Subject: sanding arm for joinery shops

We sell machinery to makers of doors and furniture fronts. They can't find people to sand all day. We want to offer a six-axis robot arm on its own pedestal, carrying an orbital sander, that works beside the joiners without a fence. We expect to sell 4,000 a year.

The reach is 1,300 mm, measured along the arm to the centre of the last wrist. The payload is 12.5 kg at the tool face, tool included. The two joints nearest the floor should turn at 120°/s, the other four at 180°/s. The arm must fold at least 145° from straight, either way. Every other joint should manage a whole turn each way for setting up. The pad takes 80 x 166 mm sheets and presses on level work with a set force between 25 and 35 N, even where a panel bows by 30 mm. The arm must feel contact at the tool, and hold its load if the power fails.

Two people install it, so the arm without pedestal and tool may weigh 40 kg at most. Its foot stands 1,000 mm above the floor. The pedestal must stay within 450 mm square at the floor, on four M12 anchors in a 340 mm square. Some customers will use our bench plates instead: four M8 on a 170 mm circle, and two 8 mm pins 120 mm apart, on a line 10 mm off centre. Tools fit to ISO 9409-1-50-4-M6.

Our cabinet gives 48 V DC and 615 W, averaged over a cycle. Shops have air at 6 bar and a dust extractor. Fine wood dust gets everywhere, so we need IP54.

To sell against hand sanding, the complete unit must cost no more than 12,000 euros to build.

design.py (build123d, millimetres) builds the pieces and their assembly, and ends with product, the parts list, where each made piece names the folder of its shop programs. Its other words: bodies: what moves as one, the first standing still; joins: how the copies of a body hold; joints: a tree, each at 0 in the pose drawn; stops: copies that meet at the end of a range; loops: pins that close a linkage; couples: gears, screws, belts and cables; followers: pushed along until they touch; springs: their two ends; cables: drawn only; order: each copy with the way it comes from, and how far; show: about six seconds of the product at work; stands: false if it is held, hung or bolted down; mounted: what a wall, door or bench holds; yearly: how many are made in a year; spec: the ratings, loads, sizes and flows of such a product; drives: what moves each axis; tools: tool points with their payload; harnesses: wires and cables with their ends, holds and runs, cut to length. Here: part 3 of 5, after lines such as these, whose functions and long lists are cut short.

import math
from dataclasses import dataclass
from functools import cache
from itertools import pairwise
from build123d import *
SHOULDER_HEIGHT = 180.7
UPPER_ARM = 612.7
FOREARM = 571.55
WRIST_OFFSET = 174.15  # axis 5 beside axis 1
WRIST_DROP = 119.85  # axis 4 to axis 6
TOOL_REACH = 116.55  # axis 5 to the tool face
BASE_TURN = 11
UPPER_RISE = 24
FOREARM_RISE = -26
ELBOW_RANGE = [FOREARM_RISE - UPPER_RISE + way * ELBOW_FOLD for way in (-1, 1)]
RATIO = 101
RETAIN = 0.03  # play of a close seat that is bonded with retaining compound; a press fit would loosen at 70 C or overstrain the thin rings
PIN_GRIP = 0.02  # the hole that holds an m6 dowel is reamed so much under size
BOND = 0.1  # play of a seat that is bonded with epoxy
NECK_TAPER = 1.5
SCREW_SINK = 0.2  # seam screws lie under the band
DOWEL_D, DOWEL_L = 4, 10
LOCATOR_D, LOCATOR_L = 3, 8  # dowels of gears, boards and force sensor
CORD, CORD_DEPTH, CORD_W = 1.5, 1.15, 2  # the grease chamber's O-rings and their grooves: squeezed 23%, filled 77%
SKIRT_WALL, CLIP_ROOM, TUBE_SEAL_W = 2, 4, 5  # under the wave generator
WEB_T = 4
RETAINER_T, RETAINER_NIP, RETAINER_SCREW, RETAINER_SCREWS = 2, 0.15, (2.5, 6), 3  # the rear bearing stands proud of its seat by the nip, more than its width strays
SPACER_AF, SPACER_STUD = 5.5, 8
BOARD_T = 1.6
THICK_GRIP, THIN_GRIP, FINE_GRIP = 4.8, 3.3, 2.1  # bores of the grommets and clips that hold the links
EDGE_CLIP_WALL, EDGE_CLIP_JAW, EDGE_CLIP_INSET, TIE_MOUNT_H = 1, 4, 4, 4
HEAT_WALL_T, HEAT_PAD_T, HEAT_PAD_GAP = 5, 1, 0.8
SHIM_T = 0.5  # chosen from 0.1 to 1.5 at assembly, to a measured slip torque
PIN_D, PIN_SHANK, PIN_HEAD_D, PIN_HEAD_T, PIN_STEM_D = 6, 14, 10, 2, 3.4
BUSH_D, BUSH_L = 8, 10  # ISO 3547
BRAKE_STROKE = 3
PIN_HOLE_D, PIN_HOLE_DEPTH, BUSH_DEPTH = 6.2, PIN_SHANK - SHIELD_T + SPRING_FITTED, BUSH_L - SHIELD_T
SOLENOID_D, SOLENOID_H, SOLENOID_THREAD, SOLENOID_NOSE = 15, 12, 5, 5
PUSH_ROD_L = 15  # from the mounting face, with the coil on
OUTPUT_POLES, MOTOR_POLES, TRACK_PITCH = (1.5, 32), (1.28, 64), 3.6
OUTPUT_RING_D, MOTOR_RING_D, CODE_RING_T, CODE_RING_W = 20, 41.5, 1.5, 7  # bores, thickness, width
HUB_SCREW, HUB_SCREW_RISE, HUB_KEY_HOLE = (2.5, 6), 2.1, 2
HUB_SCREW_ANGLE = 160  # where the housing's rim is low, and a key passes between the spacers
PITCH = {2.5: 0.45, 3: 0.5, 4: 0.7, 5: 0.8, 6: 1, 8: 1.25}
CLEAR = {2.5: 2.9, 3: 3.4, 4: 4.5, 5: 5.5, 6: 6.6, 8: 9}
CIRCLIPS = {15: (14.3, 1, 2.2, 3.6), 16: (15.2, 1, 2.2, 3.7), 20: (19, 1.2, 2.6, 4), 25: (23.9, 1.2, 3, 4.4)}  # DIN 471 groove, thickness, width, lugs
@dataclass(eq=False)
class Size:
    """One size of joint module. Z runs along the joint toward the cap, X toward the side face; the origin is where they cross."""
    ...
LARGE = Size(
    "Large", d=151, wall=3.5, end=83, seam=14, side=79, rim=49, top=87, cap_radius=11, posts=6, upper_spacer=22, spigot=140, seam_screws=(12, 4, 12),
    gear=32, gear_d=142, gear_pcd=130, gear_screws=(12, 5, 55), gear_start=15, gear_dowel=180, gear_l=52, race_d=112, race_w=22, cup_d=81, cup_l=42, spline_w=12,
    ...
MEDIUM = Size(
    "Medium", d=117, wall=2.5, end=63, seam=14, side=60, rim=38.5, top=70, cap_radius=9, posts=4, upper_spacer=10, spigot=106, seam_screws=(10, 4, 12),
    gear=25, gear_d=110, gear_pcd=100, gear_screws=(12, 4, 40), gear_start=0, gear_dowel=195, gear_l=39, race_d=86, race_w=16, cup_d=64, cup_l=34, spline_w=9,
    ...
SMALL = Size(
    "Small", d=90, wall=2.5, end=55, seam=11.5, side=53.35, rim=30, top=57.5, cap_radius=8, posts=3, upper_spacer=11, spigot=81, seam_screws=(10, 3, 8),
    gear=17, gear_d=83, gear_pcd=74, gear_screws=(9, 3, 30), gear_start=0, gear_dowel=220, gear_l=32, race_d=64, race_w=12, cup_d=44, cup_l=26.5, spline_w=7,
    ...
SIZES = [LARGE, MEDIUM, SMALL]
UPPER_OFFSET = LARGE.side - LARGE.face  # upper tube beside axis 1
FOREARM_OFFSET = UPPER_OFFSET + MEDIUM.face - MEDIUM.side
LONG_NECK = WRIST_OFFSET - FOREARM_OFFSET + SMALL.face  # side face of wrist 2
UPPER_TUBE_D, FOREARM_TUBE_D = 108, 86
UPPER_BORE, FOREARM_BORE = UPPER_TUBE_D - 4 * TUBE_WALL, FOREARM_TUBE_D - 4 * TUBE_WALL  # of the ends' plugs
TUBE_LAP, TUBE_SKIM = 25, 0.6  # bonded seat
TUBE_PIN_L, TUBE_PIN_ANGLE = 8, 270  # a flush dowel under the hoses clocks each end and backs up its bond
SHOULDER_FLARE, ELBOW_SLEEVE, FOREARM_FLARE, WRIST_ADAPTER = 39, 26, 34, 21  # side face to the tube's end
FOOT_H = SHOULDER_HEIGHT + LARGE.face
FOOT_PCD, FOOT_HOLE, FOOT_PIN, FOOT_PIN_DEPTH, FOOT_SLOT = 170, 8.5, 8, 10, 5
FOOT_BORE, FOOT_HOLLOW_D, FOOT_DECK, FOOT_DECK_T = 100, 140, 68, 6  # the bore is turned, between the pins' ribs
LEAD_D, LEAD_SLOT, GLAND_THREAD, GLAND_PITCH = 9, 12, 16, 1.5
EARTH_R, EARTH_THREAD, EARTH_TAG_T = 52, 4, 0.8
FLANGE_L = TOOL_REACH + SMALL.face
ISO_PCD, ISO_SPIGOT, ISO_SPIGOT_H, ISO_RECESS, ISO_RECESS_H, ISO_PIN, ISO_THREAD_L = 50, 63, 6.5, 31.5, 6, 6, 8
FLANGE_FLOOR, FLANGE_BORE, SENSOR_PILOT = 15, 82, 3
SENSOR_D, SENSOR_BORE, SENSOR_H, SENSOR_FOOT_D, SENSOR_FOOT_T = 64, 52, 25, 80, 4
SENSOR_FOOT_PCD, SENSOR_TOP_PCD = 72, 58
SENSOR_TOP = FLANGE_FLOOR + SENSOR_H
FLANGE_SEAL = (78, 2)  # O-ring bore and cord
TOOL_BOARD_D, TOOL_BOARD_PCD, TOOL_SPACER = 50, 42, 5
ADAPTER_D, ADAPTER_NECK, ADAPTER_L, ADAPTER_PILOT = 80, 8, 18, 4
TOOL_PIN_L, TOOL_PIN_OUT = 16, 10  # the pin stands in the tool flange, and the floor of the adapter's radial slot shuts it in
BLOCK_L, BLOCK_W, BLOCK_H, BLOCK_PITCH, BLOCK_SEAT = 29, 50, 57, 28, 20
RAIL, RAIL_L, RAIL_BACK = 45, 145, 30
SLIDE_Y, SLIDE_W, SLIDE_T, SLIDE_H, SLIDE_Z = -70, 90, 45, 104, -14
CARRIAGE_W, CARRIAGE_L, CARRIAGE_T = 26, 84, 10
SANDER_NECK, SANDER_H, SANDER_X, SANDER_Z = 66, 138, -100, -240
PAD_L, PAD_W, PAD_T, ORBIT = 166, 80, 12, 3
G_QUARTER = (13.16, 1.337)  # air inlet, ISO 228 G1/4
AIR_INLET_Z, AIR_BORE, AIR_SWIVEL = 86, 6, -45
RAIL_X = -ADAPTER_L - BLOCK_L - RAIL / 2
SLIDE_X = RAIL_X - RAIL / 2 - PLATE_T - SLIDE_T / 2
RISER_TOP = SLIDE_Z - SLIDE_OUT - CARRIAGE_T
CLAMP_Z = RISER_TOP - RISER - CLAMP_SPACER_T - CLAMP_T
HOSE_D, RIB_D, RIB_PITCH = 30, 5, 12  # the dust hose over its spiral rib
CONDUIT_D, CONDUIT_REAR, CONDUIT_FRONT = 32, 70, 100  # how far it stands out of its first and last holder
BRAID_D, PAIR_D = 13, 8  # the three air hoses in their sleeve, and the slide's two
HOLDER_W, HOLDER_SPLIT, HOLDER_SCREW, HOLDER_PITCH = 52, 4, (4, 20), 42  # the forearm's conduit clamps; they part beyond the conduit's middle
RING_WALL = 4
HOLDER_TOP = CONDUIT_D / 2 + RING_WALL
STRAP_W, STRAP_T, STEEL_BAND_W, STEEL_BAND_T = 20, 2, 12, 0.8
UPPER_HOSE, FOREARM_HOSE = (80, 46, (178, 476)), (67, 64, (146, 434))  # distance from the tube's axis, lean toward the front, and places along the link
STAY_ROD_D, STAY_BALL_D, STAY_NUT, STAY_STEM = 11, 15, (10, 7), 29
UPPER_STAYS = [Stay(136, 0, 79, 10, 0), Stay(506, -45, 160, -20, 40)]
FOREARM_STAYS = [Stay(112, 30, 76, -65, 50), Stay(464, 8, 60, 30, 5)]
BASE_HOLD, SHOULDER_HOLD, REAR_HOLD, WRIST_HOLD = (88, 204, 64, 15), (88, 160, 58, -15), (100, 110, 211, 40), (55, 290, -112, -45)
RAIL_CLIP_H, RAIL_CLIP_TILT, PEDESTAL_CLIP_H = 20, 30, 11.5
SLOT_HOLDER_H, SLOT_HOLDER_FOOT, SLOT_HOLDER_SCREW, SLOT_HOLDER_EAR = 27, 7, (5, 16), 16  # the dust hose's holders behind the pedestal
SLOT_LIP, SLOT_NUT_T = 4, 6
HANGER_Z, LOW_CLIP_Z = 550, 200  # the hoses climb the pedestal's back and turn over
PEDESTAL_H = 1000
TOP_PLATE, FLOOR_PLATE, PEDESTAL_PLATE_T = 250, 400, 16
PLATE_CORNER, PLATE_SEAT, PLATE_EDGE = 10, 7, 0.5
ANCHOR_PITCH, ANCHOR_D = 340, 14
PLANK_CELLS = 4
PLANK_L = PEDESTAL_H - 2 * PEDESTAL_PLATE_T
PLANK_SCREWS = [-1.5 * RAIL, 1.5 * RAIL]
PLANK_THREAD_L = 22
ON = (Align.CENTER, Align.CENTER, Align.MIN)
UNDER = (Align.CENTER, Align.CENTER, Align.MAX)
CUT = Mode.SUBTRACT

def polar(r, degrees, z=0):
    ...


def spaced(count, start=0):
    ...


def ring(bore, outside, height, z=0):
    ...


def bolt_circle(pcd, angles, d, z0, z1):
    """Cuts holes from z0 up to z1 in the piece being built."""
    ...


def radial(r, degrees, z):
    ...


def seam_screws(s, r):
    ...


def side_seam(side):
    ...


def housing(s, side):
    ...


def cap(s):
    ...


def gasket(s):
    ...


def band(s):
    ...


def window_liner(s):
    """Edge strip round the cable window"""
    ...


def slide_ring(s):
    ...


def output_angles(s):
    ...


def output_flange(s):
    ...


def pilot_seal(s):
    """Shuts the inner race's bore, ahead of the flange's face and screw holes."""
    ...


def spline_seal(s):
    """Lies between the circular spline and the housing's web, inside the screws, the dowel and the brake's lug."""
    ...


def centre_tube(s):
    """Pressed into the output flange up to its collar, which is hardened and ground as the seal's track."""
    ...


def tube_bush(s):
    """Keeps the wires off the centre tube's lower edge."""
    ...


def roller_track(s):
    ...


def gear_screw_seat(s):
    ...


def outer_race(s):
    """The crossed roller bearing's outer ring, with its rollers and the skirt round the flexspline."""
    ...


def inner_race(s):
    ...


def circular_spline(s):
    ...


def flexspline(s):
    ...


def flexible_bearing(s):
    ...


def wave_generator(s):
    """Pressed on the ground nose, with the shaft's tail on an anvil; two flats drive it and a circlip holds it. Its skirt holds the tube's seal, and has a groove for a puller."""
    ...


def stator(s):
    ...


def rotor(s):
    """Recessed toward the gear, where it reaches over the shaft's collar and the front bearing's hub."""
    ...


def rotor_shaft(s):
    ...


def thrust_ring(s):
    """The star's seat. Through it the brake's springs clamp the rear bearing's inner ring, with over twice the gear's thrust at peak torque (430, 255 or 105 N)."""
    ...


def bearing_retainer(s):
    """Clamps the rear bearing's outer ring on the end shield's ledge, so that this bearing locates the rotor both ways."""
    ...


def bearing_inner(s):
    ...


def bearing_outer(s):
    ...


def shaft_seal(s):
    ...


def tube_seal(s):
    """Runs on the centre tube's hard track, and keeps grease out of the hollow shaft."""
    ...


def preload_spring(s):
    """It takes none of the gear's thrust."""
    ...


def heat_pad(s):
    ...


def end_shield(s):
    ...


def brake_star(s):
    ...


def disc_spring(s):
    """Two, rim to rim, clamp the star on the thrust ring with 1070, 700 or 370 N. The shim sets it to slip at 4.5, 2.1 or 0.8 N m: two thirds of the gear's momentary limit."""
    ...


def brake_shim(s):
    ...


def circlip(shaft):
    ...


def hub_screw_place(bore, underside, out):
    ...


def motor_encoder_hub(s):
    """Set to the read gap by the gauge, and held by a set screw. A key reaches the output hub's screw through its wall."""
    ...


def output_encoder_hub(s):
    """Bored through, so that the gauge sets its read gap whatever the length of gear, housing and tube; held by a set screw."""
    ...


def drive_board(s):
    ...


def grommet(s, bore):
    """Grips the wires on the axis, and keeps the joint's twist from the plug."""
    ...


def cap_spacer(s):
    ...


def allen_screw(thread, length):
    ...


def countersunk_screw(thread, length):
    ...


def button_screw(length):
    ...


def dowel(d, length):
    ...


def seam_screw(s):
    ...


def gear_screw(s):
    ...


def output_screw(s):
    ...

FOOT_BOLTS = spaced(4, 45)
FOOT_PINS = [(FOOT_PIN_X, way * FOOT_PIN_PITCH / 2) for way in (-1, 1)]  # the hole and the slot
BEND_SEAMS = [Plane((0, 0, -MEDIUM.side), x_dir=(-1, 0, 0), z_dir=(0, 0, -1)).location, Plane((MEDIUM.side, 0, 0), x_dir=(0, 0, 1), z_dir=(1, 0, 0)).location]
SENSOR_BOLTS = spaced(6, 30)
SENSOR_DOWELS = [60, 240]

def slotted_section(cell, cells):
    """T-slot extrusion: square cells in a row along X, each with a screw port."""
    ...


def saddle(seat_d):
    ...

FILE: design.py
def latched_ring(bore, stalk):
    with BuildPart() as piece:
        with BuildSketch():
            Rectangle(stalk, min(bore, 14), align=(Align.MAX, Align.CENTER))
            Circle(bore / 2 + RING_WALL)
            if bore > BRAID_D:
                with Locations((bore / 2 + 5, 0)):
                    Rectangle(8, 9)  # latch
            Circle(bore / 2, mode=CUT)
        extrude(amount=STEEL_BAND_W / 2, both=True)
    return piece.part


def holder(seat_d, distance, hose_d, swivel=0):
    foot, head = saddle(seat_d), latched_ring(hose_d, distance - seat_d / 2 - 2)
    with BuildPart() as piece:
        add(foot)
        with Locations(Pos(distance, 0, 0) * Rot(swivel, 0, 0)):
            add(head)
    return piece.part


def conduit_holder(seat_d, stay, head):
    foot = saddle(seat_d)
    with BuildPart() as piece:
        add(foot)
        with Locations(radial(stay.rod, 0, 0)):
            Cylinder(STAY_ROD_D / 2, stay.rod - seat_d / 2 - 2, align=UNDER)
            Sphere(STAY_BALL_D / 2)
        with BuildSketch(Plane.YZ.offset(stay.rod - 1)):
            RegularPolygon(STAY_NUT[0], 6)
        extrude(amount=-STAY_NUT[1])
        with Locations(stay.ring * radial(-STAY_STEM, 0, 0)):
            Cylinder(STAY_ROD_D / 2 - 1, STAY_STEM - HOLDER_TOP + 2, align=ON)
        with Locations(stay.ring):
            add(head)
    return piece.part


def make_upper_hose_holder():
    return holder(UPPER_TUBE_D + 2 * STRAP_T, UPPER_HOSE[0], HOSE_D)


def make_forearm_hose_holder():
    return holder(FOREARM_TUBE_D + 2 * STRAP_T, FOREARM_HOSE[0], HOSE_D)


def neck_holder(distance, _, station, swivel):
    neck_d = LARGE.d - 2 * NECK_TAPER * (1 - (station + STEEL_BAND_W / 2) / LARGE.side)
    return holder(neck_d + BOND / 2, distance, BRAID_D, swivel)


def make_base_hose_holder():
    return neck_holder(*BASE_HOLD)


def make_shoulder_hose_holder():
    return neck_holder(*SHOULDER_HOLD)


def make_rear_conduit_holder():
    return holder(LARGE.d, REAR_HOLD[0], CONDUIT_D, REAR_HOLD[3])


def make_wrist_hose_holder():
    return holder(SMALL.d, WRIST_HOLD[0], PAIR_D, WRIST_HOLD[3])


def make_upper_conduit_holder():
    return conduit_holder(UPPER_TUBE_D + 2 * STRAP_T, UPPER_STAYS[0], latched_ring(CONDUIT_D, HOLDER_TOP + 1))


def make_elbow_conduit_holder():
    return conduit_holder(UPPER_TUBE_D + 2 * STRAP_T, UPPER_STAYS[1], latched_ring(CONDUIT_D, HOLDER_TOP + 1))


def holder_screw_places(beyond=HOLDER_TOP - HOLDER_SCREW[0]):
    return [Pos(beyond, way * HOLDER_PITCH / 2, 0) * Rot(0, 90, 0) for way in (1, -1)]


def conduit_clamp(keep):
    """The clamp's lower half, which is tapped, or its bridge."""
    with BuildPart() as piece:
        with BuildSketch():
            Circle(HOLDER_TOP - 0.5)
            with Locations((HOLDER_TOP, 0)):
                RectangleRounded(HOLDER_TOP + 8, HOLDER_W, 1, align=(Align.MAX, Align.CENTER))
            Circle(CONDUIT_D / 2, mode=CUT)
        extrude(amount=STEEL_BAND_W / 2, both=True)
        split(bisect_by=Plane.YZ.offset(HOLDER_SPLIT), keep=keep)
        if keep == Keep.BOTTOM:
            with Locations(*holder_screw_places(HOLDER_SPLIT)):
                Hole(HOLDER_SCREW[0] / 2, HOLDER_SCREW[1] / 2)
        else:
            with Locations(*holder_screw_places(HOLDER_TOP)):
                CounterBoreHole(CLEAR[HOLDER_SCREW[0]] / 2, 3.8, HOLDER_SCREW[0])
    return piece.part


def make_forearm_conduit_holder():
    return conduit_holder(FOREARM_TUBE_D + 2 * STEEL_BAND_T, FOREARM_STAYS[0], conduit_clamp(Keep.BOTTOM))


def make_wrist_conduit_holder():
    return conduit_holder(FOREARM_TUBE_D + 2 * STEEL_BAND_T, FOREARM_STAYS[1], conduit_clamp(Keep.BOTTOM))


def make_conduit_bridge():
    return conduit_clamp(Keep.TOP)


def make_upper_strap():
    return ring(UPPER_TUBE_D, UPPER_TUBE_D + 2 * STRAP_T, STRAP_W, -STRAP_W / 2)


def make_forearm_strap():
    return ring(FOREARM_TUBE_D, FOREARM_TUBE_D + 2 * STRAP_T, STRAP_W, -STRAP_W / 2)


def make_forearm_hose_clip():
    with BuildPart() as piece:
        Cylinder(FOREARM_TUBE_D / 2 + STEEL_BAND_T, STEEL_BAND_W)
        with Locations((0, FOREARM_TUBE_D / 2 + 3, 0)):
            Box(22, 10, STEEL_BAND_W)  # worm housing
        Hole(FOREARM_TUBE_D / 2)
    return piece.part


def make_pedestal_hose_holder():
    """A tongue in the pedestal's slot keeps it from turning"""
    head = latched_ring(HOSE_D, SLOT_HOLDER_H - 2)
    with BuildPart() as piece:
        with BuildSketch(Plane.XY.offset(-STEEL_BAND_W / 2)):
            RectangleRounded(SLOT_HOLDER_FOOT, 24, 2, align=(Align.MIN, Align.CENTER))
            Rectangle(6, 7.8)
        extrude(amount=SLOT_HOLDER_EAR + STEEL_BAND_W + 2)
        with Locations(radial(SLOT_HOLDER_FOOT, 0, SLOT_HOLDER_EAR)):
            Hole(CLEAR[SLOT_HOLDER_SCREW[0]] / 2)
        with Locations((SLOT_HOLDER_H, 0, 0)):
            add(head)
    return piece.part


def make_slot_nut():
    """For a T-slot of 8; it bears behind the slot's lips"""
    half = [(-SLOT_LIP, 7), (-SLOT_LIP - SLOT_NUT_T / 2, 7), (-SLOT_LIP - SLOT_NUT_T, 4)]
    with BuildPart() as piece:
        with BuildSketch():
            Polygon(*half, *[(x, -y) for x, y in reversed(half)], align=None)
        extrude(amount=11, both=True)
        with Locations(radial(0, 0, 0)):
            Hole(SLOT_HOLDER_SCREW[0] / 2)
    return piece.part


def t_slot_clip(bore, height, tilt=0):
    """Slides into a T-slot, and grips its lips."""
    with BuildPart() as piece:
        with BuildSketch():
            for x, thickness, width in ((-5, 2, 12), (0, 8, 7.8), (1, 2, 16)):
                with Locations((x, 0)):
                    Rectangle(thickness, width)
        extrude(amount=5, both=True)
        Box(height, 6, 6, align=(Align.MIN, Align.CENTER, Align.CENTER))
        with Locations(Pos(height, 0, 0) * Rot(0, -tilt, 0)):
            Cylinder(bore / 2 + 1.5, 10)
            Cylinder(bore / 2, 14, mode=CUT)
    return piece.part


def make_slot_clip():
    return t_slot_clip(PAIR_D, RAIL_CLIP_H, RAIL_CLIP_TILT)


def make_pedestal_clip():
    return t_slot_clip(BRAID_D, PEDESTAL_CLIP_H)


# ================================================================ pedestal
PLANK_PLACES = [Rot(0, 0, a) * Pos(-RAIL / 2, -PLANK_CELLS * RAIL / 2, 0) for a in spaced(4)]
COLUMN_BOLTS = [tuple((place * Pos(x, 0, 0)).position)[:2] for place in PLANK_PLACES for x in PLANK_SCREWS]
FLOOR_BOLTS = [(x, -y) for x, y in COLUMN_BOLTS]  # that plate lies face down


def make_pedestal_plank():
    with BuildPart() as piece:
        extrude(slotted_section(RAIL, PLANK_CELLS), PLANK_L, dir=(0, 0, 1))
        with Locations(*[(x, 0, z) for x in PLANK_SCREWS for z in (0, PLANK_L)]):
            Cylinder(4, 2 * PLANK_THREAD_L, mode=CUT)
    return piece.part


def pedestal_plate(width, bolts):
    """The column bears on z = 0."""
    with BuildPart() as plate:
        with BuildSketch():
            RectangleRounded(width, width, PLATE_CORNER)
        extrude(amount=PEDESTAL_PLATE_T)
        chamfer(plate.edges().filter_by(Plane.XY), PLATE_EDGE)
        with Locations(*[(x, y, PEDESTAL_PLATE_T) for x, y in bolts]):
            CounterBoreHole(CLEAR[8] / 2, 7, PEDESTAL_PLATE_T - PLATE_SEAT)
    return plate.part


def make_top_plate():
    plate = pedestal_plate(TOP_PLATE, COLUMN_BOLTS)
    with BuildPart() as piece:
        add(plate)
        bolt_circle(FOOT_PCD, FOOT_BOLTS, 8, 0, PEDESTAL_PLATE_T)
        with Locations(*FOOT_PINS):
            Hole((FOOT_PIN - PIN_GRIP) / 2)
    return piece.part


def make_floor_plate():
    plate = pedestal_plate(FLOOR_PLATE, FLOOR_BOLTS)
    with BuildPart() as piece:
        add(plate)
        with Locations(Rot(180, 0, 0)), GridLocations(ANCHOR_PITCH, ANCHOR_PITCH, 2, 2):
            CounterSinkHole(ANCHOR_D / 2, ANCHOR_D / 2 + PLATE_EDGE, counter_sink_angle=90)
    return piece.part


# ================================================================ the pieces of each joint size, and the standard parts
def make_large_housing():
    return housing(LARGE, LARGE.side)


def make_large_cap():
    return cap(LARGE)


def make_large_gasket():
    return gasket(LARGE)


def make_large_slide_ring():
    return slide_ring(LARGE)


def make_large_output_flange():
    return output_flange(LARGE)


def make_large_centre_tube():
    return centre_tube(LARGE)

def make_large_outer_race():
    return outer_race(LARGE)


def make_large_inner_race():
    return inner_race(LARGE)


def make_large_circular_spline():
    return circular_spline(LARGE)


def make_large_flexspline():
    return flexspline(LARGE)


def make_large_flexible_bearing():
    return flexible_bearing(LARGE)


def make_large_wave_generator():
    return wave_generator(LARGE)


def make_large_stator():
    return stator(LARGE)


def make_large_rotor():
    return rotor(LARGE)


def make_large_rotor_shaft():
    return rotor_shaft(LARGE)


def make_large_bearing_inner():
    return bearing_inner(LARGE)


def make_large_bearing_outer():
    return bearing_outer(LARGE)


def make_large_shaft_seal():
    return shaft_seal(LARGE)


def make_large_tube_seal():
    return tube_seal(LARGE)


def make_large_window_liner():
    return window_liner(LARGE)


def make_large_preload_spring():
    return preload_spring(LARGE)


def make_large_pilot_seal():
    return pilot_seal(LARGE)


def make_large_spline_seal():
    return spline_seal(LARGE)


def make_large_thrust_ring():
    return thrust_ring(LARGE)


def make_large_bearing_retainer():
    return bearing_retainer(LARGE)


def make_large_end_shield():
    return end_shield(LARGE)


def make_large_brake_star():
    return brake_star(LARGE)


def make_large_disc_spring():
    return disc_spring(LARGE)


def make_large_brake_shim():
    return brake_shim(LARGE)


def make_large_circlip():
    return circlip(LARGE.nose_d)


def make_large_motor_encoder_hub():
    return motor_encoder_hub(LARGE)


def make_large_output_encoder_hub():
    return output_encoder_hub(LARGE)


def make_large_tube_bush():
    return tube_bush(LARGE)


def make_large_heat_pad():
    return heat_pad(LARGE)


def make_large_drive_board():
    return drive_board(LARGE)


def make_large_grommet():
    return grommet(LARGE, THICK_GRIP)


def make_large_cap_spacer():
    return cap_spacer(LARGE)


def make_large_gear_screw():
    return gear_screw(LARGE)


def make_large_output_screw():
    return output_screw(LARGE)


def make_large_band():
    return band(LARGE)


def make_large_seam_screw():
    return seam_screw(LARGE)


def make_medium_housing():
    return housing(MEDIUM, MEDIUM.side)


def make_medium_cap():
    return cap(MEDIUM)


def make_medium_gasket():
    return gasket(MEDIUM)


def make_medium_slide_ring():
    return slide_ring(MEDIUM)


def make_medium_output_flange():
    return output_flange(MEDIUM)


def make_medium_centre_tube():
    return centre_tube(MEDIUM)


def make_medium_outer_race():
    return outer_race(MEDIUM)


def make_medium_inner_race():
    return inner_race(MEDIUM)


def make_medium_circular_spline():
    return circular_spline(MEDIUM)


def make_medium_flexspline():
    return flexspline(MEDIUM)


def make_medium_flexible_bearing():
    return flexible_bearing(MEDIUM)


def make_medium_wave_generator():
    return wave_generator(MEDIUM)


def make_medium_stator():
    return stator(MEDIUM)


def make_medium_rotor():
    return rotor(MEDIUM)


def make_medium_rotor_shaft():
    return rotor_shaft(MEDIUM)


def make_medium_bearing_inner():
    return bearing_inner(MEDIUM)


def make_medium_bearing_outer():
    return bearing_outer(MEDIUM)


def make_medium_shaft_seal():
    return shaft_seal(MEDIUM)


def make_medium_tube_seal():
    return tube_seal(MEDIUM)


def make_medium_window_liner():
    return window_liner(MEDIUM)


def make_medium_preload_spring():
    return preload_spring(MEDIUM)


def make_medium_pilot_seal():
    return pilot_seal(MEDIUM)


def make_medium_spline_seal():
    return spline_seal(MEDIUM)


def make_medium_thrust_ring():
    return thrust_ring(MEDIUM)


def make_medium_bearing_retainer():
    return bearing_retainer(MEDIUM)


def make_medium_end_shield():
    return end_shield(MEDIUM)


def make_medium_brake_star():
    return brake_star(MEDIUM)


def make_medium_disc_spring():
    return disc_spring(MEDIUM)


def make_medium_brake_shim():
    return brake_shim(MEDIUM)


def make_medium_circlip():
    return circlip(MEDIUM.nose_d)


def make_medium_motor_encoder_hub():
    return motor_encoder_hub(MEDIUM)


def make_medium_output_encoder_hub():
    return output_encoder_hub(MEDIUM)


def make_medium_tube_bush():
    return tube_bush(MEDIUM)


def make_medium_heat_pad():
    return heat_pad(MEDIUM)


def make_medium_drive_board():
    return drive_board(MEDIUM)


def make_medium_cap_spacer():
    return cap_spacer(MEDIUM)


def make_medium_gear_screw():
    return gear_screw(MEDIUM)


def make_medium_output_screw():
    return output_screw(MEDIUM)


def make_medium_band():
    return band(MEDIUM)


def make_medium_seam_screw():
    return seam_screw(MEDIUM)


def make_small_housing():
    return housing(SMALL, SMALL.side)


def make_small_cap():
    return cap(SMALL)


def make_small_gasket():
    return gasket(SMALL)


def make_small_slide_ring():
    return slide_ring(SMALL)


def make_small_output_flange():
    return output_flange(SMALL)


def make_small_centre_tube():
    return centre_tube(SMALL)


def make_small_outer_race():
    return outer_race(SMALL)


def make_small_inner_race():
    return inner_race(SMALL)


def make_small_circular_spline():
    return circular_spline(SMALL)


def make_small_flexspline():
    return flexspline(SMALL)


def make_small_flexible_bearing():
    return flexible_bearing(SMALL)


def make_small_wave_generator():
    return wave_generator(SMALL)


def make_small_stator():
    return stator(SMALL)


def make_small_rotor():
    return rotor(SMALL)


def make_small_rotor_shaft():
    return rotor_shaft(SMALL)


def make_small_bearing_inner():
    return bearing_inner(SMALL)


def make_small_bearing_outer():
    return bearing_outer(SMALL)


def make_small_shaft_seal():
    return shaft_seal(SMALL)


def make_small_tube_seal():
    return tube_seal(SMALL)


def make_small_window_liner():
    return window_liner(SMALL)


def make_small_preload_spring():
    return preload_spring(SMALL)


def make_small_pilot_seal():
    return pilot_seal(SMALL)


def make_small_spline_seal():
    return spline_seal(SMALL)


def make_small_thrust_ring():
    return thrust_ring(SMALL)


def make_small_bearing_retainer():
    return bearing_retainer(SMALL)


def make_small_end_shield():
    return end_shield(SMALL)


def make_small_brake_star():
    return brake_star(SMALL)


def make_small_disc_spring():
    return disc_spring(SMALL)


def make_small_brake_shim():
    return brake_shim(SMALL)


def make_small_circlip():
    return circlip(SMALL.nose_d)


def make_small_brake_circlip():
    return circlip(SMALL.tail_d)


def make_small_motor_encoder_hub():
    return motor_encoder_hub(SMALL)


def make_small_output_encoder_hub():
    return output_encoder_hub(SMALL)


def make_small_tube_bush():
    return tube_bush(SMALL)


def make_small_drive_board():
    return drive_board(SMALL)


def make_small_grommet():
    return grommet(SMALL, THIN_GRIP)


def make_small_cap_spacer():
    return cap_spacer(SMALL)


def make_small_gear_screw():
    return gear_screw(SMALL)


def make_small_output_screw():
    return output_screw(SMALL)


def make_small_band():
    return band(SMALL)


def make_small_seam_screw():
    return seam_screw(SMALL)


def make_long_neck_housing():
    return housing(SMALL, LONG_NECK)


def make_cap_screw():
    return button_screw(8)


def make_retainer_screw():
    return countersunk_screw(*RETAINER_SCREW)


def make_clocking_pin():
    return dowel(DOWEL_D, DOWEL_L)


def make_drive_pin():
    return dowel(DOWEL_D, DOWEL_L)


def make_locating_pin():
    return dowel(LOCATOR_D, LOCATOR_L)


def make_tube_pin():
    return dowel(DOWEL_D, TUBE_PIN_L)


def make_foot_pin():
    return dowel(FOOT_PIN, 20)


def make_tool_pin():
    return dowel(ISO_PIN, TOOL_PIN_L)


def make_foot_bolt():
    return allen_screw(8, 25)


def make_gland_screw():
    return button_screw(8)


def make_holder_screw():
    return allen_screw(*HOLDER_SCREW)


def make_column_bolt():
    return allen_screw(8, 25)


def make_sensor_screw():
    return allen_screw(3, 8)


def make_tool_board_screw():
    return button_screw(5)


def make_tool_screw():
    return allen_screw(6, 16)


def make_block_screw():
    return allen_screw(6, 35)


def make_rail_screw():
    return allen_screw(8, 45)


def make_plate_screw():
    return allen_screw(8, 40)


def make_earth_screw():
    return allen_screw(EARTH_THREAD, 6)


def make_slide_screw():
    return allen_screw(5, 50)


def make_riser_screw():
    return allen_screw(5, 80)


def make_slot_screw():
    return allen_screw(*SLOT_HOLDER_SCREW)


def make_clamp_screw():
    return allen_screw(6, 25)


# ================================================================ where the links stand
def frame(origin, z, x):
    return Plane(origin, x_dir=x, z_dir=z).location


def point(place, x=0, y=0, z=0):
    return [round(v, 4) for v in (place * Pos(x, y, z)).position]


def way(place, x=0, y=0, z=1):
    return [round(v, 7) for v in ((place * Pos(x, y, z)).position - place.position).normalized()]


FLIP = Rot(180, 0, 0)
FOOT = Pos(0, 0, PEDESTAL_H)
ARM = FOOT * Rot(0, 0, BASE_TURN)
UPPER = ARM * Pos(0, UPPER_OFFSET, SHOULDER_HEIGHT) * Rot(0, -UPPER_RISE, 0)  # X along the upper arm
FORE = UPPER * Pos(UPPER_ARM, FOREARM_OFFSET - UPPER_OFFSET, 0) * Rot(0, UPPER_RISE - FOREARM_RISE, 0)
WRIST = FORE * Pos(FOREARM, WRIST_OFFSET - FOREARM_OFFSET, 0) * Rot(0, FOREARM_RISE, 0)
HAND = WRIST * Pos(0, 0, -WRIST_DROP) * Rot(0, 0, -BASE_TURN)
TOOL = HAND * Pos(-TOOL_REACH, 0, 0)
BEND = FORE * frame((0, 0, 0), (0, -1, 0), (1, 0, 0))
FLANGE = TOOL * frame((0, 0, 0), (1, 0, 0), (0, 0, 1))
ADAPTER = FLANGE * FLIP
BLOCK = ADAPTER * Pos(0, 0, ADAPTER_L)
PLATE = BLOCK * Pos(0, 0, BLOCK_L + RAIL)
SLIDE = TOOL * Pos(SLIDE_X, SLIDE_Y, 0)
RISER_FRONT = SLIDE * frame((0, -CARRIAGE_L / 2, RISER_TOP), (0, 1, 0), (-1, 0, 0))
CLAMP = TOOL * Pos(SANDER_X, 0, CLAMP_Z)
SANDER = TOOL * Pos(SANDER_X, 0, SANDER_Z)
AIR_ELBOW = SANDER * Pos(0, 0, AIR_INLET_Z) * Rot(AIR_SWIVEL, 0, 0) * Pos(0, 0, -AIR_INLET_Z)
PAD = SANDER * Pos(ORBIT / 2, 0, 0)
TOP_PLATE_AT = FOOT * Pos(0, 0, -PEDESTAL_PLATE_T)
FLOOR_PLATE_AT = Pos(0, 0, PEDESTAL_PLATE_T) * FLIP
SLOT_CLIP = TOOL * frame((RAIL_X, -72, RAIL / 2), (0, -1, 0), (0, 0, 1))
EARTH = FOOT * Pos(EARTH_R, 0, FOOT_DECK + FOOT_DECK_T)
PEDESTAL_CLIPS, PEDESTAL_HOLDERS = (
    [frame((side * slot * RAIL, (PLANK_CELLS + 1) * RAIL / 2, z), (0, 0, 1), (0, 1, 0)) for side, z in ((1, LOW_CLIP_Z), (1, HANGER_Z), (-1, HANGER_Z))] for slot in (1, 2))
STAY_SEATS = [link * stay.seat for link, stays in ((UPPER, UPPER_STAYS), (FORE, FOREARM_STAYS)) for stay in stays]
STAY_RINGS = [seat * stay.ring for seat, stay in zip(STAY_SEATS, UPPER_STAYS + FOREARM_STAYS)]
NECK = ARM * Pos(0, 0, SHOULDER_HEIGHT)
FERRITE = FOOT * Pos(152, 0, -82)
BASE_PLUG = FOOT * frame((152, 0, -122), (-0.06, -0.2, -1), (1, 0, -0.06))


@dataclass(eq=False)
class Seam:
    size: Size
    at: Location
    body: str


@dataclass(eq=False)
class Module:
    name: str
    size: Size
    at: Location
    housing: str
    body: str  # the link that its housing belongs to
    seam: Seam = None  # the one that its output flange sits in

    def z(self, height):
        return self.at * Pos(0, 0, height)

    def output(self, x=0, y=0, z=0):
        return self.seam.at * Pos(x, y, z - self.size.face)

    def hubs(self):
        return self.at * Rot(0, 0, HUB_SCREW_ANGLE)

    def clip(self):
        return self.z(self.size.board + BOARD_T / 2) * self.size.clip_seat

    def posts(self, height):
        return [self.at * Pos(polar(self.size.post_r, a, height)) for a in spaced(self.size.posts, self.size.post_start)]

    def brake(self, height):
        return self.at * Pos(polar(self.size.pin_r, self.size.brake_angle, height))


MODULES = [
    Module("base", LARGE, ARM * frame((0, 0, SHOULDER_HEIGHT), (0, 0, 1), (0, 1, 0)), "Large housing-1", "shoulder link"),
    Module("shoulder", LARGE, UPPER * frame((0, 0, 0), (0, 1, 0), (1, 0, 0)), "Large housing-2", "upper arm"),
    Module("elbow", MEDIUM, UPPER * frame((UPPER_ARM, 0, 0), (0, 1, 0), (-1, 0, 0)), "Medium housing-1", "upper arm"),
    Module("wrist 1", SMALL, FORE * frame((FOREARM, 0, 0), (0, -1, 0), (-1, 0, 0)), "Small housing-1", "forearm"),
    Module("wrist 2", SMALL, WRIST * frame((0, 0, 0), (0, 0, 1), (0, -1, 0)), "Long neck housing-1", "wrist 1 link"),
    Module("wrist 3", SMALL, HAND * frame((0, 0, 0), (1, 0, 0), (0, 0, 1)), "Small housing-2", "wrist 2 link"),
]
SEAMS = [
    Seam(LARGE, FOOT * Pos(0, 0, FOOT_H), "pedestal"),
    Seam(LARGE, MODULES[0].at * side_seam(LARGE.side), "shoulder link"),
    Seam(LARGE, MODULES[1].at * side_seam(LARGE.side), "upper arm"),
    Seam(MEDIUM, MODULES[2].at * side_seam(MEDIUM.side), "upper arm"),
    Seam(MEDIUM, BEND * BEND_SEAMS[0], "forearm"),
    Seam(MEDIUM, BEND * BEND_SEAMS[1], "forearm"),
    Seam(SMALL, MODULES[3].at * side_seam(SMALL.side), "forearm"),
    Seam(SMALL, MODULES[4].at * side_seam(LONG_NECK), "wrist 1 link"),
    Seam(SMALL, MODULES[5].at * side_seam(SMALL.side), "wrist 2 link"),
    Seam(SMALL, FLANGE * Pos(0, 0, FLANGE_L), "tool"),
]
for module, k in zip(MODULES, (0, 1, 4, 7, 8, 9)):
    module.seam = SEAMS[k]
TIE_MOUNT = SEAMS[5].at * frame((FOREARM_BORE / 2 - 0.22, 0, FOREARM_FLARE + TUBE_LAP / 2), (-1, 0, 0), (0, 1, 0))
LARGE_JOINTS, MEDIUM_JOINTS, SMALL_JOINTS = ([m for m in MODULES if m.size is s] for s in SIZES)


def holder_places(link, row):
    _, lean, stations = row
    return [link * Rot(lean, 0, 0) * frame((x, 0, 0), (1, 0, 0), (0, 0, 1)) for x in stations]


def on_barrel(axis, hold):
    _, angle, station, _ = hold
    return axis * Rot(0, -angle, 0) * frame((0, station, 0), (0, 1, 0), (1, 0, 0))


def barrel_ring(axis, hold):
    distance, _, _, swivel = hold
    return on_barrel(axis, hold) * Pos(distance, 0, 0) * Rot(swivel, 0, 0)


def seam_screw_places(seam):
    return [seam.at * at for at in seam_screws(seam.size, seam.size.band_seat / 2 - SCREW_SINK)]


def gear_screw_places(m):
    s = m.size
    return [m.at * Pos(polar(s.gear_pcd / 2, a, gear_screw_seat(s))) * FLIP for a in spaced(s.gear_screws[0], s.gear_start)]


def hub_screw_places(m):
    s = m.size
    return [m.hubs() * hub_screw_place(d - RETAIN, z, HUB_SCREW[1]) for d, z in ((s.tail_d, s.motor_hub), (s.tube_seat, s.output_hub))]


def locating_pin_places():
    """For each module the gear's dowel and the board's two; then the force sensor's four."""
    in_module = lambda s: [polar(s.gear_pcd / 2, s.gear_dowel, s.web + WEB_T - LOCATOR_L), *(polar(s.pillar_r, a, s.board_top - LOCATOR_L) for a in s.pillars)]
    in_flange = [polar(pcd / 2, a, z - LOCATOR_L / 2) for pcd, z in ((SENSOR_FOOT_PCD, FLANGE_FLOOR), (SENSOR_TOP_PCD, SENSOR_TOP)) for a in SENSOR_DOWELS]
    return [m.at * Pos(at) for m in MODULES for at in in_module(m.size)] + [FLANGE * Pos(at) for at in in_flange]


def output_screw_places(m):
    s = m.size
    return [m.output(*polar(s.out_pcd / 2, a, -s.end - s.out_floor)) * FLIP for a in output_angles(s)]


# ================================================================ pieces
GREY, BLUE, PEDESTAL_BLUE = "#7b7874 paint", "#93bedc plastic", "#0c2231 paint"
BRIGHT, BLACK = "aluminium", "black plastic"
AL, EXTRUDED, DIE_CAST = "aluminium 6061-T6", "aluminium 6063-T6", "aluminium A380"
LOCKED = " with locking patch"
pieces = {}


def made(name, material, finish, **more):
    pieces[name] = {"folder": name.lower().replace(" ", "_"), "material": material, "finish": finish, **more}


def bought(name, sold_as, material=None, finish=None, grams=None, **more):
    known = {"material": material, "finish": finish, "grams": grams}
    pieces[name] = {"bought": sold_as, **{k: v for k, v in known.items() if v}, **more}


def thread(d, start, end, male=False, pitch=None):
    return {"male": male, "d": d, "pitch": pitch or PITCH[d], "from": list(start), "to": list(end)}


def bought_spacer(name, length, stud):
    threads = [thread(3, (0, 0, 0), (0, 0, -stud), male=True), thread(3, (0, 0, length), (0, 0, max(length - 8, 0.5)))]
    bought(name, f"hexagon spacer M3 x {length}, male and female," + LOCKED, "steel", "zinc steel", threads=threads)


for s in SIZES:
    n, k = s.name, SIZES.index(s)
    gear = f"strain wave reducer size {s.gear}, high-torque series, {RATIO}:1, hollow, with a sealed crossed roller bearing round its cup and an O-ring groove in its mounting face, " + "{} N m average, {} at start and stop, {} momentary".format(
        *((281, 433, 841), (140, 204, 369), (51, 70, 143))[k])
    motor = f"frameless servo motor {s.stator_d} x {s.stack}, 48 V, " + "{} N m at {} A, peak {} N m, {} rpm".format(*s.winding)
    ball = "sealed ball bearing {}, {} x {} x {}".format((6806, 6805, 6803)[k], *s.bearing)
    made(f"{n} housing", DIE_CAST, GREY)
    made(f"{n} cap", "PC-ABS", BLUE)
    made(f"{n} gasket", "foam", "black rubber")  # closed-cell EPDM
    made(f"{n} band", "rubber NBR", "black rubber")
    made(f"{n} slide ring", "PTFE", "light grey plastic")
    made(f"{n} output flange", "aluminium 7075-T6", BRIGHT)
    made(f"{n} centre tube", "steel C45", "steel")
    made(f"{n} rotor shaft", "alloy steel 42CrMo4", "steel")
    made(f"{n} end shield", DIE_CAST, BRIGHT)
    made(f"{n} bearing retainer", "steel DC01", "zinc steel")
    made(f"{n} thrust ring", "alloy steel 42CrMo4", "steel")
    made(f"{n} brake star", "alloy steel 42CrMo4", "steel")
    made(f"{n} motor encoder hub", AL, BRIGHT)
    made(f"{n} output encoder hub", AL, BRIGHT)
    made(f"{n} drive board", "FR4", "green plastic")
    bought(f"{n} outer race", gear, "bearing steel", "steel", (1400, 660, 290)[k])
    bought(f"{n} inner race", gear, "bearing steel", "steel", (900, 360, 160)[k],
           threads=[thread(s.out_screws[1], polar(s.out_pcd / 2, a, -s.end), polar(s.out_pcd / 2, a, -s.end + s.race_w - 2)) for a in output_angles(s)])
    bought(f"{n} circular spline", gear, "ductile iron", "blackened steel", (700, 330, 150)[k])
    bought(f"{n} flexspline", gear, "alloy steel", "steel", (100, 60, 30)[k])
    bought(f"{n} flexible bearing", gear, "bearing steel", "steel", (120, 60, 20)[k])
    bought(f"{n} wave generator", gear, "alloy steel", "blackened steel", (200, 100, 45)[k])
    bought(f"{n} stator", motor, "electrical steel", "copper", (760, 375, 125)[k])
    bought(f"{n} rotor", motor, "steel", "blackened steel", (460, 195, 60)[k])
    bought(f"{n} bearing inner", ball, "bearing steel", "steel")
    bought(f"{n} bearing outer", ball, "bearing steel", "steel")
    bought(f"{n} shaft seal", f"radial shaft seal {s.shaft_d} x {s.seal_d} x {s.seal_w}", "rubber NBR", "black rubber")
    bought(f"{n} tube seal", f"radial shaft seal {s.track_d} x {s.tube_seal_d} x {TUBE_SEAL_W}", "rubber NBR", "black rubber")
    bought(f"{n} pilot seal", f"ORING {math.floor(s.pilot_groove)}x{CORD}", "rubber NBR")
    bought(f"{n} spline seal", f"ORING {s.spline_groove}x{CORD}", "rubber NBR")
    bought(f"{n} tube bush", f"push-in cable bush for a bore of {s.tube_d - 2}", "rubber EPDM", "black rubber")
    bought(f"{n} preload spring", f"wave spring washer for a bearing of {s.bearing_d}, " + "{} waves, {} wide, {} high when free, {} N as fitted".format(*s.wave), "spring steel", "blackened steel", flexible=True)
    bought(f"{n} disc spring", "disc spring DIN 2093 C, {} x {} x {}, {} high when free".format(*s.disc), "spring steel", "blackened steel", flexible=True)
    bought(f"{n} brake shim", f"shim ring DIN 988 {s.tail_d} x {s.shim_d} x {SHIM_T}", "spring steel", "steel")
    bought(f"{n} circlip", f"circlip DIN 471 {s.nose_d} x {CIRCLIPS[s.nose_d][1]}", "spring steel", "blackened steel", flexible=True)
    if s.heat_wall:
        bought(f"{n} heat pad", f"self-adhesive insulating thermal gap pad 5 W/mK, {s.heat_wall[1]} x {HEAT_WALL_T + 1} x {HEAT_PAD_T}", "silicone", "light grey plastic")
    bought(f"{n} window liner", "clip-on edge strip for a wall of 3 to 5, cut to length", "rubber EPDM", "black rubber")
    bought_spacer(f"{n} cap spacer", s.upper_spacer, SPACER_STUD)
    bought(f"{n} gear screw", "ISO4762 M{}x{} 12.9".format(*s.gear_screws[1:]) + LOCKED)
    bought(f"{n} output screw", "ISO4762 M{}x{} 12.9".format(*s.out_screws[1:]) + LOCKED)
    bought(f"{n} seam screw", "ISO10642 M{}x{} 10.9".format(*s.seam_screws[1:]) + LOCKED)

made("Long neck housing", DIE_CAST, GREY)
made("Elbow bend", "aluminium A356", GREY)
for n in ("Foot", "Gland flange", "Shoulder flare", "Upper tube", "Elbow sleeve", "Forearm flare", "Forearm tube", "Wrist adapter", "Tool flange", "Sensor base", "Tool adapter", "Slide plate", "Sander clamp"):
    made(n, AL, BRIGHT)
for n in ("Tool rail", "Riser", "Riser saddle"):
    made(n, EXTRUDED, BRIGHT)
for n in ("Bracket block", "Clamp spacer"):
    made(n, AL, "black paint")
made("Pedestal plank", EXTRUDED, PEDESTAL_BLUE)
made("Top plate", AL, PEDESTAL_BLUE)
made("Floor plate", AL, PEDESTAL_BLUE)
for n in ("Brake pin", "Small brake pin"):
    made(n, "case-hardening steel 16MnCr5", "steel")
made("Brake spring", "spring steel", "steel")
made("Tool board", "FR4", "green plastic")
for n, standard in {
    "Cap screw": "ISO7380 M3x8 with a sealing ring under its head", "Clocking pin": "ISO2338 4x10", "Drive pin": "ISO2338 4x10", "Foot pin": "ISO2338 8x20", "Tool pin": "ISO2338 6x16",
    "Locating pin": "ISO2338 3x8", "Tube pin": "ISO2338 4x8",
}.items():
    bought(n, standard)
bought("Gland", f"GLAND M{GLAND_THREAD}", "brass", "chrome")
for n, standard in {
    "Foot bolt": "ISO4762 M8x25", "Column bolt": "ISO4762 M8x25", "Sensor screw": "ISO4762 M3x8", "Tool board screw": "ISO7380 M3x5", "Tool screw": "ISO4762 M6x16",
    "Block screw": "ISO4762 M6x35", "Rail screw": "ISO4762 M8x45", "Plate screw": "ISO4762 M8x40", "Slide screw": "ISO4762 M5x50", "Riser screw": "ISO4762 M5x80",
    "Clamp screw": "ISO4762 M6x25", "Earth screw": "ISO4762 M4x6", "Solenoid nut": "ISO4035 M5x0.5", "Hub screw": "ISO4026 M2.5x6", "Retainer screw": "ISO10642 M2.5x6",
    "Gland screw": "ISO7380 M3x8", "Holder screw": "ISO4762 M4x20", "Slot screw": "ISO4762 M5x16",
}.items():
    bought(n, standard + LOCKED)
bought("Small brake circlip", f"circlip DIN 471 {SMALL.tail_d} x {CIRCLIPS[SMALL.tail_d][1]}", "spring steel", "blackened steel", flexible=True)
bought_spacer("Board spacer", LARGE.lower_spacer, SPACER_STUD)
bought_spacer("Small board spacer", SMALL.lower_spacer, SPACER_STUD)
bought_spacer("Tool spacer", TOOL_SPACER, 4)
PUSH_SOLENOID = f"push solenoid 12 V, 1 W to hold and 6 W to pull in, 0.6 N at a stroke of 3, 15 x 12, with a rear stem and a push rod that reaches {PUSH_ROD_L} from the mounting face"
bought("Solenoid plunger", PUSH_SOLENOID, "steel", "steel", 2.5)
bought("Solenoid", PUSH_SOLENOID, "steel", "zinc steel", 12, threads=[thread(SOLENOID_THREAD, (0, 0, 0), (0, 0, -SOLENOID_NOSE), True, 0.5)])
bought("Brake bush", f"wrapped bush ISO 3547 {PIN_D} x {BUSH_D} x {BUSH_L}, steel-backed bronze with PTFE", "bronze", "steel")
bought("Read head", "magnetic absolute encoder chip iC-MU150, 5 V", "epoxy", BLACK, 0.1)
bought("Motor read head", "magnetic absolute encoder chip iC-MU, 5 V", "epoxy", BLACK, 0.1)
for n, bore, poles, grams in (("Motor code ring", MOTOR_RING_D, MOTOR_POLES, 8), ("Output code ring", OUTPUT_RING_D, OUTPUT_POLES, 4.5)):
    bought(n, f"magnetic nonius disc {bore} x {bore + 2 * CODE_RING_W}, " + "poles of {}, {} pairs".format(*poles), "ferrite", "#3a3028 plastic", grams)
bought("Flange seal", "ORING {}x{}".format(*FLANGE_SEAL))
bought("Force sensor", "six-axis force and torque sensor, measuring 500 N 50 N m, safe to 1500 N 100 N m, 3.3 V", "aluminium", BRIGHT, 150,
       threads=[thread(3, polar(SENSOR_TOP_PCD / 2, a, SENSOR_H), polar(SENSOR_TOP_PCD / 2, a, SENSOR_H - 8)) for a in SENSOR_BOLTS])
bought("Tool socket", "M8 panel socket, 8 pins, with leads", "brass", "nickel", 6, threads=[thread(8, (0, 0, 0), (0, 0, -6), True, 0.5)])
bought("Base plug", "M23 cable plug, 9 pins, 20 A", "brass", "nickel", 160)
bought("Ferrite", "snap-on ferrite for a cable of 9", "ferrite", BLACK, 40)
AIR_SLIDE = "low-friction guided air cylinder with four ball bushings, bore 16, stroke 75, 6 bar"
bought("Slide body", AIR_SLIDE, "aluminium", BRIGHT, 800)
bought("Slide carriage", AIR_SLIDE, "steel", "steel", 500)
ORBITAL = "orbital sander with air motor, 6 bar, 200 W, 10000 rpm, orbit 3"
AIR_THREAD = [(x, 0, AIR_INLET_Z) for x in (70, 61)]
bought("Sander body", ORBITAL, "PA6-GF30", "#2b2b2b plastic", 420, threads=[thread(G_QUARTER[0], *AIR_THREAD, pitch=G_QUARTER[1])])
bought("Sander spindle", ORBITAL, "steel", "steel", 230)
bought("Sander plate", ORBITAL, "aluminium", "#8a8780 paint", 130)
bought("Sander pad", ORBITAL, "foam", "#d0693a plastic", 50)
bought("Sander post", ORBITAL, "rubber NR", "black rubber", 2)
bought("Sander skirt", ORBITAL, "rubber NR", "black rubber", 7)
bought("Air elbow", "swivel push-in elbow G1/4 for a hose of 8", "brass", "nickel", 40, threads=[thread(G_QUARTER[0], *AIR_THREAD, True, G_QUARTER[1])])
for n, s, bore in (("Large", LARGE, THICK_GRIP), ("Small", SMALL, THIN_GRIP), ("Fine", SMALL, FINE_GRIP)):
    bought(f"{n} grommet", f"slit strain relief grommet for a hole of {s.wire_bore + 3}, bore {bore}", "rubber EPDM", "black rubber")
for n, bore in (("Edge clip", THICK_GRIP), ("Small edge clip", THIN_GRIP)):
    bought(n, f"push-on cable clip for an edge of {BOARD_T}, bore {bore}", "PA6", BLACK)
bought("Tie mount", "self-adhesive cable tie mount 19 x 8", "PA6", "white plastic", 0.5)
bought("Slot clip", f"hose clip for a T-slot of 8, with a tilting ring of {PAIR_D}", "PA6", BLACK, 2)
bought("Pedestal clip", f"hose clip for a T-slot of 8, with a ring of {BRAID_D}", "PA6", BLACK, 2)
bought("Pedestal hose holder", "screw-on hose holder for a T-slot of 8", "PA6", BLACK, 14)
bought("Slot nut", "T-slot nut M5 for a slot of 8, with a spring ball", "steel", "zinc steel", threads=[thread(SLOT_HOLDER_SCREW[0], (-SLOT_LIP, 0, 0), (-SLOT_LIP - SLOT_NUT_T, 0, 0))])
bought("Hose cuff", "dust hose cuff 28", "rubber EPDM", "black rubber", 20)
for n, grams in (("Upper hose holder", 20), ("Forearm hose holder", 20), ("Upper conduit holder", 20), ("Elbow conduit holder", 28)):  # each is sold with its strap
    bought(n, "strap-on hose holder", "PA6", BLACK, grams)
for n, grams in (("Base hose holder", 5), ("Shoulder hose holder", 5), ("Rear conduit holder", 10), ("Wrist hose holder", 5)):
    bought(n, "bond-on hose holder with a swivelling ring", "PA6", BLACK, grams)
for n, stay in zip(("Forearm conduit holder", "Wrist conduit holder"), FOREARM_STAYS):
    bought(n, "hose clip with conduit holder", "PA6", BLACK, 14,
           threads=[thread(HOLDER_SCREW[0], point(stay.ring * at), point(stay.ring * at, z=-HOLDER_SCREW[1] / 2)) for at in holder_screw_places(HOLDER_SPLIT)])
bought("Conduit bridge", "hose clip with conduit holder", "PA6", BLACK, 6)
bought("Upper strap", "strap-on hose holder", "fabric", "black rubber", 10)
bought("Forearm strap", "strap-on hose holder", "fabric", "black rubber", 8)
bought("Forearm hose clip", "hose clip with conduit holder", "stainless steel", "stainless steel", 30, flexible=True)

# ================================================================ bodies, joints and order of assembly
LINKS = ["pedestal", "shoulder link", "upper arm", "forearm", "wrist 1 link", "wrist 2 link", "tool"]
bodies = {link: [] for link in LINKS}
joins, joints, couples, followers, drives, stops, springs = [], [], [], [], [], [], []


def copies(piece, count, before=0):
    return [f"{piece}-{before + k + 1}" for k in range(count)]


def own(m, piece, each=1):
    """The copies of a piece that belong to one module or seam; a piece of its size is named in lower case."""
    family = MODULES if isinstance(m, Module) else SEAMS
    if piece[0].islower():
        piece, family = f"{m.size.name} {piece}", [x for x in family if x.size is m.size]
    return copies(piece, each, each * family.index(m))


def on_posts(m, piece):
    return copies(piece, m.size.posts, sum(x.size.posts for x in MODULES[: MODULES.index(m)]))


def board_grommet(m):
    return [*copies("Large grommet", 2), *copies("Small grommet", 3), "Fine grommet-1"][MODULES.index(m)]


def board_clip(m):
    return own(m, "edge clip" if m.size is SMALL else "Edge clip")[0]


def put(names, direction=None, travel=60):
    names = [names] if isinstance(names, str) else names
    return {"put": names, "from": direction, "travel": travel} if direction else {"put": names}


def group(name, steps, direction, travel):
    return [{"group": name, "steps": steps}, put("@" + name, direction, travel)]

def build_module(m):
    """Lists one module's bodies, joins and joints, and gives the steps that put it together."""
    s, k, up, down = m.size, MODULES.index(m), way(m.at), way(m.at, z=-1)
    one = lambda piece: own(m, piece)[0]
    inner, outer, heads = own(m, "bearing inner", 2), own(m, "bearing outer", 2), own(m, "Read head", 2) + own(m, "Motor read head")
    if s is SMALL:
        low_spacers, pin, clips = own(m, "board spacer", s.posts), one("brake pin"), [one("circlip"), one("brake circlip")]
    else:
        low_spacers, pin, clips = on_posts(m, "Board spacer"), one("Brake pin"), own(m, "circlip", 2)
    high_spacers, pad = own(m, "cap spacer", s.posts), own(m, "heat pad") if s.heat_wall else []
    discs, plunger, hub_screws, dowels = own(m, "disc spring", 2), one("Solenoid plunger"), own(m, "Hub screw", 2), own(m, "Locating pin", 3)
    retainer, retainer_screws = one("bearing retainer"), own(m, "Retainer screw", RETAINER_SCREWS)
    gear_screws, output_screws = own(m, "gear screw", s.gear_screws[0]), own(m, "output screw", s.out_screws[0])
    shaft, flange, tube, board, clock = one("rotor shaft"), one("output flange"), one("centre tube"), one("drive board"), own(m.seam, "Clocking pin")[0]
    spin, brake, slip, push = (f"{m.name} {part}" for part in ("rotor", "brake", "star", "solenoid"))
    encoder = lambda kind, screw: group(f"{m.name} {kind} encoder", [put(one(f"{kind} encoder hub")), put(one(f"{kind.title()} code ring"), up), put(screw, way(m.hubs(), 1, 0, 0), 30)], up, 90)

    bodies[m.body] += [m.housing, board, board_grommet(m), *outer, *heads, *low_spacers, *high_spacers, *gear_screws, *dowels, *pad, retainer, *retainer_screws, *on_posts(m, "Cap screw"), *map(one, (
        "cap", "gasket", "outer race", "circular spline", "spline seal", "stator", "shaft seal", "preload spring", "end shield", "window liner", "Brake bush", "Brake spring", "Solenoid", "Solenoid nut"))]
    bodies[m.seam.body] += [flange, tube, *output_screws, hub_screws[1], *map(one, ("slide ring", "inner race", "flexspline", "pilot seal", "tube bush", "output encoder hub", "Output code ring", "Drive pin"))]
    bodies[spin] = [shaft, *inner, *discs, *clips, hub_screws[0], *map(one, ("rotor", "wave generator", "flexible bearing", "tube seal", "thrust ring", "brake shim", "motor encoder hub", "Motor code ring"))]
    bodies[brake], bodies[slip], bodies[push] = [pin], [one("brake star")], [plunger]
    joins.extend([a, b, "press"] for a, b in (
        (one("shaft seal"), m.housing), (one("tube seal"), one("wave generator")), (inner[0], shaft), (inner[1], shaft), (one("Drive pin"), flange), (clock, flange), (tube, flange),
        (one("wave generator"), shaft), (one("thrust ring"), shaft), (one("tube bush"), tube),
        (one("Brake bush"), m.housing), (dowels[0], m.housing), (dowels[1], one("end shield")), (dowels[2], one("end shield"))))
    joins.extend([a, b, "glue"] for a, b in (
        (one("stator"), m.housing), (one("rotor"), shaft), *((copy, one("end shield")) for copy in pad),
        (one("Motor code ring"), one("motor encoder hub")), (one("Output code ring"), one("output encoder hub"))))
    joins.extend([[one("window liner"), m.housing, "clamp"], *([head, board, "solder"] for head in heads)])

    axis = {"at": point(m.at, z=roller_track(s)[0]), "axis": up}
    joints.append({"name": m.name, "type": "hinge", "on": LINKS[k], "moves": LINKS[k + 1], **axis, "range": ELBOW_RANGE if m.name == "elbow" else [-360, 360]})
    joints.append({"name": spin, "type": "hinge", "on": m.body, "moves": spin, **axis, "at": point(m.at, z=s.motor)})
    joints.append({"name": brake, "type": "slide", "on": m.body, "moves": brake, "at": point(m.brake(s.deck)), "axis": up, "range": [0, BRAKE_STROKE]})
    joints.append({"name": push, "type": "slide", "on": m.body, "moves": push, "at": point(m.brake(s.board_top)), "axis": up, "range": [0, BRAKE_STROKE], "holds_by": "load"})
    followers.append({"joint": brake, "between": [pin, plunger], "toward": 1})
    joints.append({"name": slip, "type": "hinge", "on": spin, "moves": slip, **axis, "at": point(m.at, z=s.star), "holds_by": [discs[0], one("brake star")]})
    couples.append({"follows": spin, "drive": m.name, "ratio": -RATIO if m.body == LINKS[k] else RATIO, "between": [one("flexible bearing"), one("flexspline")], "unit": True})
    # Rated is what both motor and gear bear without end; the controller keeps a cycle's mean within it
    drives.append({"joint": m.name, "by": [one("stator"), one("rotor")], "rated": s.torque[0], "peak": s.torque[1], "speed": s.speed, "brake": True})
    stops.extend({"joint": push, "at": at, "between": [plunger, one("Solenoid")]} for at in (0, BRAKE_STROKE))
    springs.append({"copy": one("Brake spring"), "from": [m.body, point(m.brake(s.deck - PIN_HOLE_DEPTH))], "to": [brake, point(m.brake(s.shield_top - PIN_SHANK))]})

    shield = group(f"{m.name} shield", [put(one("end shield")), put(dowels[1:], up), put([inner[1], outer[1]], up), put(retainer, up), put(retainer_screws, up)], up, 60)
    gear = group(f"{m.name} gear", [put(list(map(one, ("outer race", "inner race", "circular spline", "flexspline")))), put(one("spline seal"), up)], down, 60)
    return [
        put(m.housing), put(one("Brake bush"), up, 80), put(dowels[0], down), {"put": [one("window liner")], "in_place": "wound"}, put(one("stator"), up, 120), put(one("shaft seal"), up, 120),
        put(one("preload spring"), up, 120),
        *group(spin, [put(shaft), put(one("rotor"), up), put([inner[0], outer[0]], down), *shield, put(one("thrust ring"), up)], up, 140), put(low_spacers, up, 80),
        put([one("flexible bearing"), one("wave generator")], down), put(clips[0], down), put(one("tube seal"), down),
        *gear, put(gear_screws, down, 80),
        *group(f"{m.name} output", [put(flange), put(one("pilot seal"), up), put(tube, up), put(one("tube bush"), down), put(one("Drive pin"), up),
                                    put(clock, way(m.seam.at, 1, 0, 0)), put(one("slide ring"), up, 150)], down, 160),
        put(output_screws, down),
        *(put(copy, up, 90) for copy in (one("Brake spring"), pin, one("brake star"), *discs, one("brake shim"), clips[1])),
        *encoder("motor", hub_screws[0]), *encoder("output", hub_screws[1]), *(put(copy, up) for copy in pad),
        *group(f"{m.name} board", [put(board), put(heads, down), put(board_grommet(m), up), put([one("Solenoid"), plunger], up), put(one("Solenoid nut"), down)], up, 70),
        put(high_spacers, up),
    ]


def close_seam(seam):
    """The screws go in crosswise."""
    places = seam_screw_places(seam)
    screws, half = own(seam, "seam screw", len(places)), len(places) // 2
    bodies[seam.body] += screws + own(seam, "band") + own(seam, "Clocking pin")
    return [*(put(screws[i], way(places[i]), 20) for k in range(half) for i in (k, k + half)), {"put": own(seam, "band"), "in_place": "opened"}]


def close_cap(m):
    bodies[m.body].append(board_clip(m))
    joins.append([board_clip(m), own(m, "drive board")[0], "clamp"])
    path = [[round(length * v, 4) for v in way(m.clip(), *along)] for length, along in ((EDGE_CLIP_JAW + 0.5, (0, 1, 0)), (60, (0, 0, 1)))]
    return [{"put": [board_clip(m)], "path": path}, *(put(names, way(m.at), 90) for names in (own(m, "gasket"), own(m, "cap"), on_posts(m, "Cap screw")))]


def build_tube(tube, near, far, seams, link, cross_pins, mounts=()):
    pins = [own(seam, "Clocking pin")[0] for seam in seams]
    bodies[seams[0].body] += [tube, near, far, *cross_pins, *mounts]
    joins.extend([copy, near, "glue"] for copy in mounts)
    joins.extend([[near, tube, "glue"], [far, tube, "glue"], *([pin, end, "press"] for pin, end in zip(pins + cross_pins, [near, far] * 2))])
    along = way(seams[0].at)
    steps = [put(near), *(put(copy, along) for copy in (*mounts, tube, far)), put(cross_pins, way(link))]
    return group(tube[:-2].lower(), [*steps, *(put(pin, way(seam.at, 1, 0, 0)) for pin, seam in zip(pins, seams))], along, 40)


def mount(m, direction):
    return group(f"{m.name} joint", build_module(m), direction, 40)


UP, DOWN, INWARD, OUTWARD = [0, 0, 1], [0, 0, -1], way(FLANGE), way(ADAPTER)
SANDER_UNIT = ["Sander body-1", "Sander spindle-1", "Sander plate-1", "Sander pad-1", "Sander skirt-1", *copies("Sander post", 4)]
SENSOR_DOWEL_PINS = copies("Locating pin", 4, 3 * len(MODULES))
STAYS = ["Upper conduit holder-1", "Elbow conduit holder-1", "Forearm conduit holder-1", "Wrist conduit holder-1"]
STRAPPED = [
    *zip(copies("Upper strap", 4), copies("Upper hose holder", 2) + STAYS[:2]),
    *zip(copies("Forearm strap", 2) + copies("Forearm hose clip", 2), copies("Forearm hose holder", 2) + STAYS[2:]),
]
STUCK_ON = [("Base hose holder-1", "Large housing-1", NECK, BASE_HOLD), ("Shoulder hose holder-1", "Large housing-1", NECK, SHOULDER_HOLD),
            ("Rear conduit holder-1", "Large housing-2", NECK, REAR_HOLD), ("Wrist hose holder-1", "Small housing-1", WRIST, WRIST_HOLD)]
